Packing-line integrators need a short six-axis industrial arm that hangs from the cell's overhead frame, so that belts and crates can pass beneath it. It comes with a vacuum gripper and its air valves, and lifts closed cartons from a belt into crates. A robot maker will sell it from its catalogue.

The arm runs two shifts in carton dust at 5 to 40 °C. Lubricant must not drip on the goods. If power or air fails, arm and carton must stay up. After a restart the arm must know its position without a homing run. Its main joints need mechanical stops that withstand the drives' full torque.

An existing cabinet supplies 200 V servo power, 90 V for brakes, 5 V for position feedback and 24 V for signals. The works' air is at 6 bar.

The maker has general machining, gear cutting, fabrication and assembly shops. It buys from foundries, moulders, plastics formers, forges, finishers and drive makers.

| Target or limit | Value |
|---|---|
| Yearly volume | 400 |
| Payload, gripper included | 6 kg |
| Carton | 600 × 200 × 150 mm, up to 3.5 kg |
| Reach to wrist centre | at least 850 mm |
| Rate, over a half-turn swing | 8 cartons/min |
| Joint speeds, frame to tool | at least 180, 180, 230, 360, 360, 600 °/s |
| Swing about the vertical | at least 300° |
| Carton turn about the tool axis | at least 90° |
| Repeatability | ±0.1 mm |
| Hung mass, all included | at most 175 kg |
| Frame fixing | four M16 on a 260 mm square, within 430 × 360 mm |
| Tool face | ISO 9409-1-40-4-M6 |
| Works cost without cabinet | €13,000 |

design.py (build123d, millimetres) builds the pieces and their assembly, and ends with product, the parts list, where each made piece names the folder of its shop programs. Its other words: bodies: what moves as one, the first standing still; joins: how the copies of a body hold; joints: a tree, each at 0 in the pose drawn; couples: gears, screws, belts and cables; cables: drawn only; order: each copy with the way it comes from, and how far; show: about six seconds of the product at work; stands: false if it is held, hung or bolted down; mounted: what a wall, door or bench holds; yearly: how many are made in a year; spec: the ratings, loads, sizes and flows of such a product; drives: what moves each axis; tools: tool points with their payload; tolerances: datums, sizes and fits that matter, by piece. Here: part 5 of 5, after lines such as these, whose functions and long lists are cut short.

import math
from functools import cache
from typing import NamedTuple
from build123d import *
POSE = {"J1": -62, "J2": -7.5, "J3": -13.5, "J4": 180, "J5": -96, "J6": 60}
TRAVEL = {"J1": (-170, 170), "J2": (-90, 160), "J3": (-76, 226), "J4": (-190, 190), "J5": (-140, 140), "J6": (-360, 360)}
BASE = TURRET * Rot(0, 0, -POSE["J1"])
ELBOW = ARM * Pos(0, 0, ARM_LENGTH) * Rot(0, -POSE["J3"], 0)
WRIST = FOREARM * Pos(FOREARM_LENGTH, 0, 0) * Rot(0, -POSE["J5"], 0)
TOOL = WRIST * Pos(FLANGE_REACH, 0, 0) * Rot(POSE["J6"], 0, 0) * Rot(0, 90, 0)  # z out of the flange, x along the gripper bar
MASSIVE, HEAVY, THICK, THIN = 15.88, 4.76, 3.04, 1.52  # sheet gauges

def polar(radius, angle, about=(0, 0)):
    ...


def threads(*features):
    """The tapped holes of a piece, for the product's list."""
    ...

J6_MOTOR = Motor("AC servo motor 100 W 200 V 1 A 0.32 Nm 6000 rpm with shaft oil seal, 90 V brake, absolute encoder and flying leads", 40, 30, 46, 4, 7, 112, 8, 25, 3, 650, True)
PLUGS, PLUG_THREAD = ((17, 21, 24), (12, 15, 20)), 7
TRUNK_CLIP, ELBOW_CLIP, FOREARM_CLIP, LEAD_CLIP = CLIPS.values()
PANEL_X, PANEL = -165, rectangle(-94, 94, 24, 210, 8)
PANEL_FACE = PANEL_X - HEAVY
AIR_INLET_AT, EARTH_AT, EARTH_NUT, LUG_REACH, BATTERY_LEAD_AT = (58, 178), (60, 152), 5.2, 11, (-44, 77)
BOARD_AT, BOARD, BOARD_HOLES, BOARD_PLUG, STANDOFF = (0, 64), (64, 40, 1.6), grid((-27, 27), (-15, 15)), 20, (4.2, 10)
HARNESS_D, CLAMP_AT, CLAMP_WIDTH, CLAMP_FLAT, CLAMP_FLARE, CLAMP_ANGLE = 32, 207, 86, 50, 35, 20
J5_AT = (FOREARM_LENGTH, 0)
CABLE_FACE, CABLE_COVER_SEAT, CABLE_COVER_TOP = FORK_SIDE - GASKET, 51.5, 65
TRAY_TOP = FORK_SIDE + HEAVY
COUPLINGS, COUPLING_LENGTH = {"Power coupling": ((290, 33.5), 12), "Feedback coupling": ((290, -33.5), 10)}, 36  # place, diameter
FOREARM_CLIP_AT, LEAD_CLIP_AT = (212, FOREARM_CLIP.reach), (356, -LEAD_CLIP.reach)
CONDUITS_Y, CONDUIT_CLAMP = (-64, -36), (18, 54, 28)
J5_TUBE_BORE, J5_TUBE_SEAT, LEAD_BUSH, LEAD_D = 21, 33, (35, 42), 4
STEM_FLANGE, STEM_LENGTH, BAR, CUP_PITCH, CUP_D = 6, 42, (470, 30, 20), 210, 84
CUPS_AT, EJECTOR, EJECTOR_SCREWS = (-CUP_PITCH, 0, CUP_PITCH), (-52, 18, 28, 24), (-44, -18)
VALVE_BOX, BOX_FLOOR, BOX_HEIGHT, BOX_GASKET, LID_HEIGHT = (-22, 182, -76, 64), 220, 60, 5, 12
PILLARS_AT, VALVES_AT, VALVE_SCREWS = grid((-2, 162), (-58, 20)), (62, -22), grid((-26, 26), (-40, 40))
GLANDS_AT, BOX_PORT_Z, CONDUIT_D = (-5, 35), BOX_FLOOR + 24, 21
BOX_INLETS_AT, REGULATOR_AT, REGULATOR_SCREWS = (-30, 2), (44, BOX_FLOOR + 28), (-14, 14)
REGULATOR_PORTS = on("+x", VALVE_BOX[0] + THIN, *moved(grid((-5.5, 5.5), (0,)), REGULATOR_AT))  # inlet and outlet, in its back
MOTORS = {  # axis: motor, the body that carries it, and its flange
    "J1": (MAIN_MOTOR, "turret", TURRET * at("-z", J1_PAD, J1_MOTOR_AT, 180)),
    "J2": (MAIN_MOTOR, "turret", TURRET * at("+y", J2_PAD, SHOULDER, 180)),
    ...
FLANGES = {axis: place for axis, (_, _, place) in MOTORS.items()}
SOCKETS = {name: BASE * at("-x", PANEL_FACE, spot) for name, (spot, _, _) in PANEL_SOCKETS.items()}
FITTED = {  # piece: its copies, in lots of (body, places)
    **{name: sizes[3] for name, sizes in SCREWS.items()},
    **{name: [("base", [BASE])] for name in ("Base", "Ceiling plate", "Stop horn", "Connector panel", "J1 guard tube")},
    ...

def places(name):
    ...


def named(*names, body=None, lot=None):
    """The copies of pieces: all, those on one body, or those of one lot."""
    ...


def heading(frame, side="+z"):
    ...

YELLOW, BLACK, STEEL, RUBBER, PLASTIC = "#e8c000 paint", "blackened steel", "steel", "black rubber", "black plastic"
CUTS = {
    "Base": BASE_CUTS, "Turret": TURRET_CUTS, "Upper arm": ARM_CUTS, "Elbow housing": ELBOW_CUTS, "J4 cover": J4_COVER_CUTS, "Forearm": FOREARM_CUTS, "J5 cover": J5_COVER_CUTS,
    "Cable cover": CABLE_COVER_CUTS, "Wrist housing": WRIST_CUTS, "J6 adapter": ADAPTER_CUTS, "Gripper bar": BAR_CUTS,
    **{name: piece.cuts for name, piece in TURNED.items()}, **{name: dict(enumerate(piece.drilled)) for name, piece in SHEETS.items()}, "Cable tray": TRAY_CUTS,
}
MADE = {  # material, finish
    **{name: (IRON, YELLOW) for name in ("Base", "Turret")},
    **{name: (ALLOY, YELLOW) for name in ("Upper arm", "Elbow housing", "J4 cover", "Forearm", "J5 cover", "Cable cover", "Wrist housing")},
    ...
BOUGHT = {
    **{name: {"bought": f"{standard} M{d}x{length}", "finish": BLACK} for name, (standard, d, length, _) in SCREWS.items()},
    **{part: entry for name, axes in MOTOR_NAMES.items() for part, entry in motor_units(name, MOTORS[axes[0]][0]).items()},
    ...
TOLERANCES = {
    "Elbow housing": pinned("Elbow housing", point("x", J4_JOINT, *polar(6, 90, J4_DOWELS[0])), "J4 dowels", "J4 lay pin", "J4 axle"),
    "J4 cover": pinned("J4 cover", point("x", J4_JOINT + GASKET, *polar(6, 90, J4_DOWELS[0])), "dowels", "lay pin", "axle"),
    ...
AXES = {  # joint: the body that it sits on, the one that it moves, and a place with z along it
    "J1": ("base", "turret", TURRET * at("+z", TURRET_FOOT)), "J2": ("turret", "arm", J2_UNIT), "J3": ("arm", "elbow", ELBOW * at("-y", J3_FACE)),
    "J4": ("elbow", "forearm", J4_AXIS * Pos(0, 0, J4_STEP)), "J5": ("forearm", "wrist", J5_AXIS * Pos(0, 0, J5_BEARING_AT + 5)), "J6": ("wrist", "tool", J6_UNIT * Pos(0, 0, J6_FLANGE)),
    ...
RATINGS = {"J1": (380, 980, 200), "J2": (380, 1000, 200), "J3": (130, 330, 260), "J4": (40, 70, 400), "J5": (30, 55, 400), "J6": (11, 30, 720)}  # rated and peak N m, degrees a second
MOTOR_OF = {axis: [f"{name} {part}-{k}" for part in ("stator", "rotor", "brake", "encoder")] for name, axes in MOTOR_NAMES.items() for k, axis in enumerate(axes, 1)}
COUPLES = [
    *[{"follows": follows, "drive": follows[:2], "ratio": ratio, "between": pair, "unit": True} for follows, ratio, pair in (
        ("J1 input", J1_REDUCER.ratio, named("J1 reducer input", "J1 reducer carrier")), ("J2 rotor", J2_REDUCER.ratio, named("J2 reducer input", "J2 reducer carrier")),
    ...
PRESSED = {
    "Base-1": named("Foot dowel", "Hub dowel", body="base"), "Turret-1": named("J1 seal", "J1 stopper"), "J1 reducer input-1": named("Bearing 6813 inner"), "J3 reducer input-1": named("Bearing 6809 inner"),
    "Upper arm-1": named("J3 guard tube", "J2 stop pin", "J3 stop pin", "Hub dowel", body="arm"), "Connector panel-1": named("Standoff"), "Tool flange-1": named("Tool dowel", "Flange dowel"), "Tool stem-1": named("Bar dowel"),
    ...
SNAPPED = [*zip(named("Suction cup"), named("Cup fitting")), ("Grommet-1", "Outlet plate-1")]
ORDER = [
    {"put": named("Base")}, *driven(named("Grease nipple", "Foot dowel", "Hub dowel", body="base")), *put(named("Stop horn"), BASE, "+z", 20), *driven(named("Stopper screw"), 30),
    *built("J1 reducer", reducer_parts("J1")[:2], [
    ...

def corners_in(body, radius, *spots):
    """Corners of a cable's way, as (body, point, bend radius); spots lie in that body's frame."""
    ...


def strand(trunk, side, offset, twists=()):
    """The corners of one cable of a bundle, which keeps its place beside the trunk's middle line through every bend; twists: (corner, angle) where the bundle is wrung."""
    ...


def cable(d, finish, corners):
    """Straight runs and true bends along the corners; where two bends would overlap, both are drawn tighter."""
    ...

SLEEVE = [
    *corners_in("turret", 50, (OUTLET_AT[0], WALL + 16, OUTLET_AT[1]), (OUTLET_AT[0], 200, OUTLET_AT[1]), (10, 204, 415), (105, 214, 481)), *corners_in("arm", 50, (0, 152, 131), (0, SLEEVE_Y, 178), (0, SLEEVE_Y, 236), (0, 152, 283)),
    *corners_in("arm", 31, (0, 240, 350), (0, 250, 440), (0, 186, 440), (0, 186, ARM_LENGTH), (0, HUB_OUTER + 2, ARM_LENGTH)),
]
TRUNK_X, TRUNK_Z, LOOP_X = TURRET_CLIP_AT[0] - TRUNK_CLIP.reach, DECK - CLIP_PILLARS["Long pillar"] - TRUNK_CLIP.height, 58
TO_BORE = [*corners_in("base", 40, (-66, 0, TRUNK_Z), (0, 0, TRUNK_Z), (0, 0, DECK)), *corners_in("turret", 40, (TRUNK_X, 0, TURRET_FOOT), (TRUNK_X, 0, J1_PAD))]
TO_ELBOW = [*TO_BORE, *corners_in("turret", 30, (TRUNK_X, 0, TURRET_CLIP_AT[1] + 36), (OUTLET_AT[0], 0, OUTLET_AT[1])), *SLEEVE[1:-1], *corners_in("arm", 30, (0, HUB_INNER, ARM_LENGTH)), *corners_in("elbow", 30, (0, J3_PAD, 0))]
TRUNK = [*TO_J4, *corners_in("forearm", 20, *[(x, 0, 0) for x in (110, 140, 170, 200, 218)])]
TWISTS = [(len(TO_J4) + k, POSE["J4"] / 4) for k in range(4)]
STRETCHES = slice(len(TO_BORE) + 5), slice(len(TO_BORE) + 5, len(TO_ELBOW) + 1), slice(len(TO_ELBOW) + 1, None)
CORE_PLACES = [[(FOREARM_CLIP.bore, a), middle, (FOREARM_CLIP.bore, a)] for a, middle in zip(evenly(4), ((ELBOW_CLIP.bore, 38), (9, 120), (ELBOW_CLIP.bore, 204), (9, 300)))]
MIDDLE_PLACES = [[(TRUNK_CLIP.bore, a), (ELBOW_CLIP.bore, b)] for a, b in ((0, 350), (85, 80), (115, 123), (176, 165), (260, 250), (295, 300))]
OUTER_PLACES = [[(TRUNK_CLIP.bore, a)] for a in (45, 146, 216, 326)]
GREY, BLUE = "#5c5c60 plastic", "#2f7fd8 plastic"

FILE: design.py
def plug_of(axis, k, d):
    """The last corner before a motor's plug, or before the coupling of its flying lead, and that end."""
    motor, body, place = MOTORS[axis]
    if motor.flying_leads:
        return coupling_end(k, -1, d)
    return port(body, place * motor.sockets[k], PLUGS[k][2] + 3 * d + 0.5, PLUGS[k][2], radius=3 * d)


def coupling_end(k, end, d):
    (x, z), size = list(COUPLINGS.values())[k]
    return corners_in("forearm", 3 * d, *[(x + end * (COUPLING_LENGTH / 2 + out), TRAY_TOP + size / 2 + 0.5, z) for out in (2 * d, 0)])


def port(body, place, *heights, radius=0):
    """Corners on the axis of a fitting."""
    return [(body, (place * Pos(0, 0, z)).position, radius) for z in heights]


def from_panel(d, socket, pole):
    return port("base", list(SOCKETS.values())[socket] * Pos(8 * pole, 0), -16, -40, radius=4 * d)


def in_harness(d, finish, start, lay, shared, turn_at, lead):
    """From the panel along the shared part of the trunk and straight on for a length, and from there along a lead of its own."""
    along = [corner for (circle, angle), stretch in zip(lay, STRETCHES) for corner in strand(TRUNK, heading(BASE), polar((circle - d) / 2, angle), TWISTS)[stretch]][:len(shared)]
    body, last, _ = along[-1]
    return cable(d, finish, [*start, *along, *[(body, last + (last - along[-2][1]).normalized() * turn_at, 3 * d)] * bool(turn_at), *lead])


MOTOR_LEADS = {  # for the power and the feedback cable: diameter, places in the bundle, the part that it shares, its straight run on, and its way to the plug
    "J1": [(7, OUTER_PLACES[0], TO_BORE, 75, corners_in("turret", 21, (-90, -24, 431))), (5, OUTER_PLACES[1], TO_BORE, 100, corners_in("turret", 24, (-70, -10, 500)))],
    "J2": [(7, OUTER_PLACES[2], TO_BORE, 60, corners_in("turret", 21, (59, -18, 440))), (5, OUTER_PLACES[3], TO_BORE, 50, corners_in("turret", 24, (76, 0, 410), (78, -110, 416)))],
    "J3": [(6, MIDDLE_PLACES[0], TO_ELBOW, 34, corners_in("elbow", 18, (-42, -3, -29), (-12, -25, -54))), (5, MIDDLE_PLACES[1], TO_ELBOW, 38, corners_in("elbow", 21, (-42, -36, 4), (-30, -76, -14)))],
    "J4": [(5, MIDDLE_PLACES[2], TO_ELBOW, 32, corners_in("elbow", 18, (LOOP_X, 6, 6), (LOOP_X, 16, 112))), (5, MIDDLE_PLACES[3], TO_ELBOW, 40, corners_in("elbow", 18, (48, -10, 10), (48, -16, 112), (10, 6, 120)))],
    "J5": [(5, CORE_PLACES[0], TRUNK, 0, []), (4.5, CORE_PLACES[1], TRUNK, 13, [])],
    "J6": [(4.5, CORE_PLACES[2], TRUNK, 13, corners_in("forearm", 13.5, (236, 52, 18))), (4.5, CORE_PLACES[3], TRUNK, 13, corners_in("forearm", 13.5, (236, 51, -18)))],
}
# J6's leads leave the wrist on the J5 axis and wind three quarters of a turn round it like a clock spring, which lies open here and closes toward J5's upper limit
LOOP_Y, LOOP_R, LEAD_Y = CABLE_COVER_TOP - 8.7, 29, J6_MOTOR.flange / 2 + 2.8
LEAD_LOOP = [
    *corners_in("wrist", 12, (-14, LEAD_Y, 0), (0, LEAD_Y, 0)), *corners_in("wrist", 14.2, (0, LOOP_Y, 0), (0, LOOP_Y, -LOOP_R)), *corners_in("forearm", 13, (J5_AT[0] - LOOP_R, LOOP_Y, LOOP_R)),
    *corners_in("forearm", 27, *[(J5_AT[0] + u, LOOP_Y, v) for u, v in ((LOOP_R, LOOP_R), (LOOP_R, -LOOP_R), (-LOOP_R, -LOOP_R))]), *corners_in("forearm", 14, *[(LEAD_CLIP_AT[0] + u, TRAY_TOP + LEAD_CLIP.height, 0) for u in (22, -16)]),
]


def flying_lead(k):
    outlet = [("wrist", (FLANGES["J6"] * J6_MOTOR.sockets[k]).position + Vector(heading(WRIST, "+y")) * (LEAD_Y - (J6_MOTOR.sockets[k].position.X)), 0)]
    return cable(LEAD_D, RUBBER, outlet + strand(LEAD_LOOP, heading(WRIST, "+y"), ((2.1, -2.1)[k], 0)) + coupling_end(k, 1, LEAD_D))


AIR_PORT, SIGNAL_PORT, BOX_SIGNAL, BOX_AIR, AIR_INLET = places("Bulkhead fitting")
VALVES_IN, VALVES_OUT, VALVES_Z = VALVES_AT[0] - 33, VALVES_AT[0] + 33, BOX_FLOOR + 12
EJECTOR_PORT_X, EJECTOR_PORT_Z = EJECTOR[0] - 14, STEM_LENGTH + BAR[2] + EJECTOR[3] / 2
CONDUITS = [
    corners_in("elbow", 65, (203, GLANDS_AT[0], BOX_PORT_Z), (250, GLANDS_AT[0], BOX_PORT_Z), (275, 69, 200), (183, 186, 90))
    + corners_in("forearm", 65, (111, CONDUITS_Y[1], 110), (300, CONDUITS_Y[1], 110), (400, 20, 112), (410, 104, 70)) + corners_in("tool", 20, (100, 30, 10)),
    corners_in("elbow", 65, (203, GLANDS_AT[1], BOX_PORT_Z), (300, GLANDS_AT[1], BOX_PORT_Z), (268, 160, 165), (146, 192, 47))
    + corners_in("forearm", 65, (124, CONDUITS_Y[0], 110), (285, CONDUITS_Y[0], 110), (457, -50, 121), (527, -56, 11)) + corners_in("tool", 20, (-105, 30, 10)),
]


def to_tool(valve_y, conduit, offset, z):
    """From the valves through a conduit, and down to the height of a port on the gripper."""
    inside = strand(port("elbow", places("Conduit gland")[conduit], -26, radius=24) + CONDUITS[conduit][1:], heading(ELBOW), offset)
    end = (TOOL.inverse() * Pos(inside[-1][1])).position
    return corners_in("elbow", 24, (VALVES_OUT, valve_y, VALVES_Z), (VALVES_OUT + 16, valve_y, VALVES_Z)) + inside + corners_in("tool", 20, (end.X, end.Y, z))


def air_tube(valve_y, conduit, aside, cup, side):
    x = cup + side * EJECTOR_PORT_X
    return to_tool(valve_y, conduit, (aside, 0), EJECTOR_PORT_Z) + corners_in("tool", 20, (x - 22 * side, 0, EJECTOR_PORT_Z), (x, 0, EJECTOR_PORT_Z))


def chained(finish, valve_y, offset, x, z):
    """Into the side of the first ejector, and on from each to the next."""
    first = to_tool(valve_y, 0, offset, z) + corners_in("tool", 12, (CUP_PITCH + x, 36, z), (CUP_PITCH + x, EJECTOR[2] / 2, z))
    links = [corners_in("tool", 0, (start, -10, z), (end, -10, z)) for start, end in ((CUP_PITCH + EJECTOR[0], EJECTOR[1]), (EJECTOR[0], -CUP_PITCH - EJECTOR[0]))]
    return [cable(4, finish, corners) for corners in (first, *links)]


CABLES = [
    *[in_harness(d, RUBBER, from_panel(d, k, n - 3), lay, shared, run, [*lead, *plug_of(axis, k, d)[not lead and not run:]]) for n, (axis, leads) in enumerate(MOTOR_LEADS.items()) for k, (d, lay, shared, run, lead) in enumerate(leads)],
    flying_lead(0), flying_lead(1),
    in_harness(6, BLUE, port("base", AIR_INLET, -9, -40, radius=24), MIDDLE_PLACES[4], TO_ELBOW, 36, corners_in("elbow", 19, (66, 8, -6), (66, 26, 114)) + port("elbow", AIR_PORT, -27, -9, radius=21)),
    in_harness(5, GREY, from_panel(5, 1, 3), MIDDLE_PLACES[5], TO_ELBOW, 34, corners_in("elbow", 18, (50, 2, 0), (50, 12, 126)) + port("elbow", SIGNAL_PORT, -38, -9, radius=18)),
    cable(HARNESS_D, GREY, SLEEVE),
    # Cells to board, board to the feedback socket, earth stud to the power socket
    cable(3, RUBBER, corners_in("base", 11, (PANEL_FACE - 2, *BATTERY_LEAD_AT), (-138, *BATTERY_LEAD_AT), (-138, -BOARD_PLUG, BOARD_AT[1]), (-151, -BOARD_PLUG, BOARD_AT[1]))),
    cable(3, RUBBER, corners_in("base", 11, (-151, BOARD_PLUG, BOARD_AT[1]), (-136, BOARD_PLUG, BOARD_AT[1]), (-136, 52, 110), (-136, 22, 160)) + from_panel(3, 1, 3.5)[::-1]),
    cable(3, "#7da32a plastic", corners_in("base", 11, *[(x, EARTH_AT[0], EARTH_AT[1] - LUG_REACH) for x in (PANEL_X + 12, -132)]) + from_panel(3, 0, 4)[::-1]),
    # Air and signal from the elbow to the valve box, and inside it to the valves, the air by way of the regulator
    cable(6, BLUE, port("elbow", AIR_PORT, 22, 84, radius=21) + corners_in("elbow", 21, (-146, -8, 222)) + port("elbow", BOX_AIR, 90, 22, radius=21)),
    cable(5, GREY, port("elbow", SIGNAL_PORT, 22, 80, radius=18) + corners_in("elbow", 18, (-176, 16, 292), (-125, 10, 302)) + port("elbow", BOX_SIGNAL, 60, 22, radius=18)),
    cable(6, BLUE, port("elbow", BOX_AIR, -9, -46, radius=18) + port("elbow", ELBOW * REGULATOR_PORTS[0], 46 - THIN, -3, radius=18)),
    cable(6, BLUE, port("elbow", ELBOW * REGULATOR_PORTS[1], -3, VALVES_AT[0] - VALVE_BOX[0], radius=24) + corners_in("elbow", 0, (VALVES_AT[0], VALVES_AT[1] + 47, VALVES_Z))),
    cable(5, GREY, port("elbow", BOX_SIGNAL, -9) + corners_in("elbow", 0, (VALVES_IN + 3, BOX_INLETS_AT[0], BOX_PORT_Z))),
    # Two conduits over the forearm, and through them a tube from a valve to each ejector, the blow-off tube and the lead of the vacuum switches
    *[cable(CONDUIT_D, PLASTIC, conduit) for conduit in CONDUITS],
    *[cable(6, BLUE, air_tube(*line)) for line in ((8, 1, 3.2, -CUP_PITCH, -1), (-10, 1, -3.2, 0, 1), (-30, 0, -3.2, CUP_PITCH, 1))],
    *chained(BLUE, -52, (3, 2.6), -36, EJECTOR_PORT_Z - 6), *chained(GREY, -42, (3, -2.6), -24, EJECTOR_PORT_Z + 6),
]

product = {
    "name": "Six-axis industrial arm, 6 kg, ceiling-mounted, with suction gripper",
    "yearly": 400,
    "pieces": {
        **{name: {"folder": name.lower().replace(" ", "_"), "material": material, "finish": finish, "threads": threads(*CUTS.get(name, {}).values())} for name, (material, finish) in MADE.items()},
        **BOUGHT,
    },
    "bodies": {body: named(*FITTED, body=body) for body in ("base", *(moves for _, moves, _ in AXES.values()))},
    "joins": [[copy, host, "press"] for host, guests in PRESSED.items() for copy in guests] + [[*pair, "snap"] for pair in SNAPPED],
    # The ranges are the bare arm's, each for its own two links; the controller keeps J2 and J3 out of the corner where the forearm would fold onto turret or base.
    # Valve box, gripper and conduits are the user's, and he sets its soft limits to them: the box meets turret or base from 83 degrees of J3 on
    # with J2 at -90, from 131 with J2 as drawn and from 158 with J2 past 30; the plumb gripper clears the box only between 26 and 156 degrees of J6;
    # and the conduits allow about half a turn of J4 and of J6
    "joints": [{"name": name, "type": "hinge", "on": sits, "moves": moves, "at": list(place.position), "axis": heading(place), **({"range": [limit - POSE[name] for limit in TRAVEL[name]]} if name in TRAVEL else {})} for name, (sits, moves, place) in AXES.items()],
    "couples": COUPLES,
    "tolerances": TOLERANCES,
    "drives": [{"joint": axis, "by": MOTOR_OF[axis][:2], "rated": rated, "peak": peak, "speed": speed, "brake": True} for axis, (rated, peak, speed) in RATINGS.items()],
    "tools": [{"on": "Tool flange-1", "at": list(TOOL.position), "payload_kg": 6}],
    "cables": CABLES,
    "order": ORDER,
    "show": [
        {"move": {"J2": 22, "J3": -10, "J5": -32}, "seconds": 0.8},
        {"move": {"J2": -12, "J3": 8, "J5": 20}, "seconds": 0.7},
        {"move": {"J1": 175, "J4": -25, "J6": 80}, "seconds": 1.6},
        {"move": {"J2": 35, "J3": 15, "J4": 0, "J5": -20}, "seconds": 0.9},
        {"move": {"J2": 0, "J3": 0, "J5": 0}, "seconds": 0.7},
        {"move": {"J1": 0, "J6": 0}, "seconds": 1.4},
    ],
    "stands": False,
    "mounted": ["Ceiling plate-1"],  # welded to the cell's frame
    "spec": {"grams": 158000},  # the arm's 135 kg, and an estimate of 23 kg for ceiling plate, valve box and gripper
}
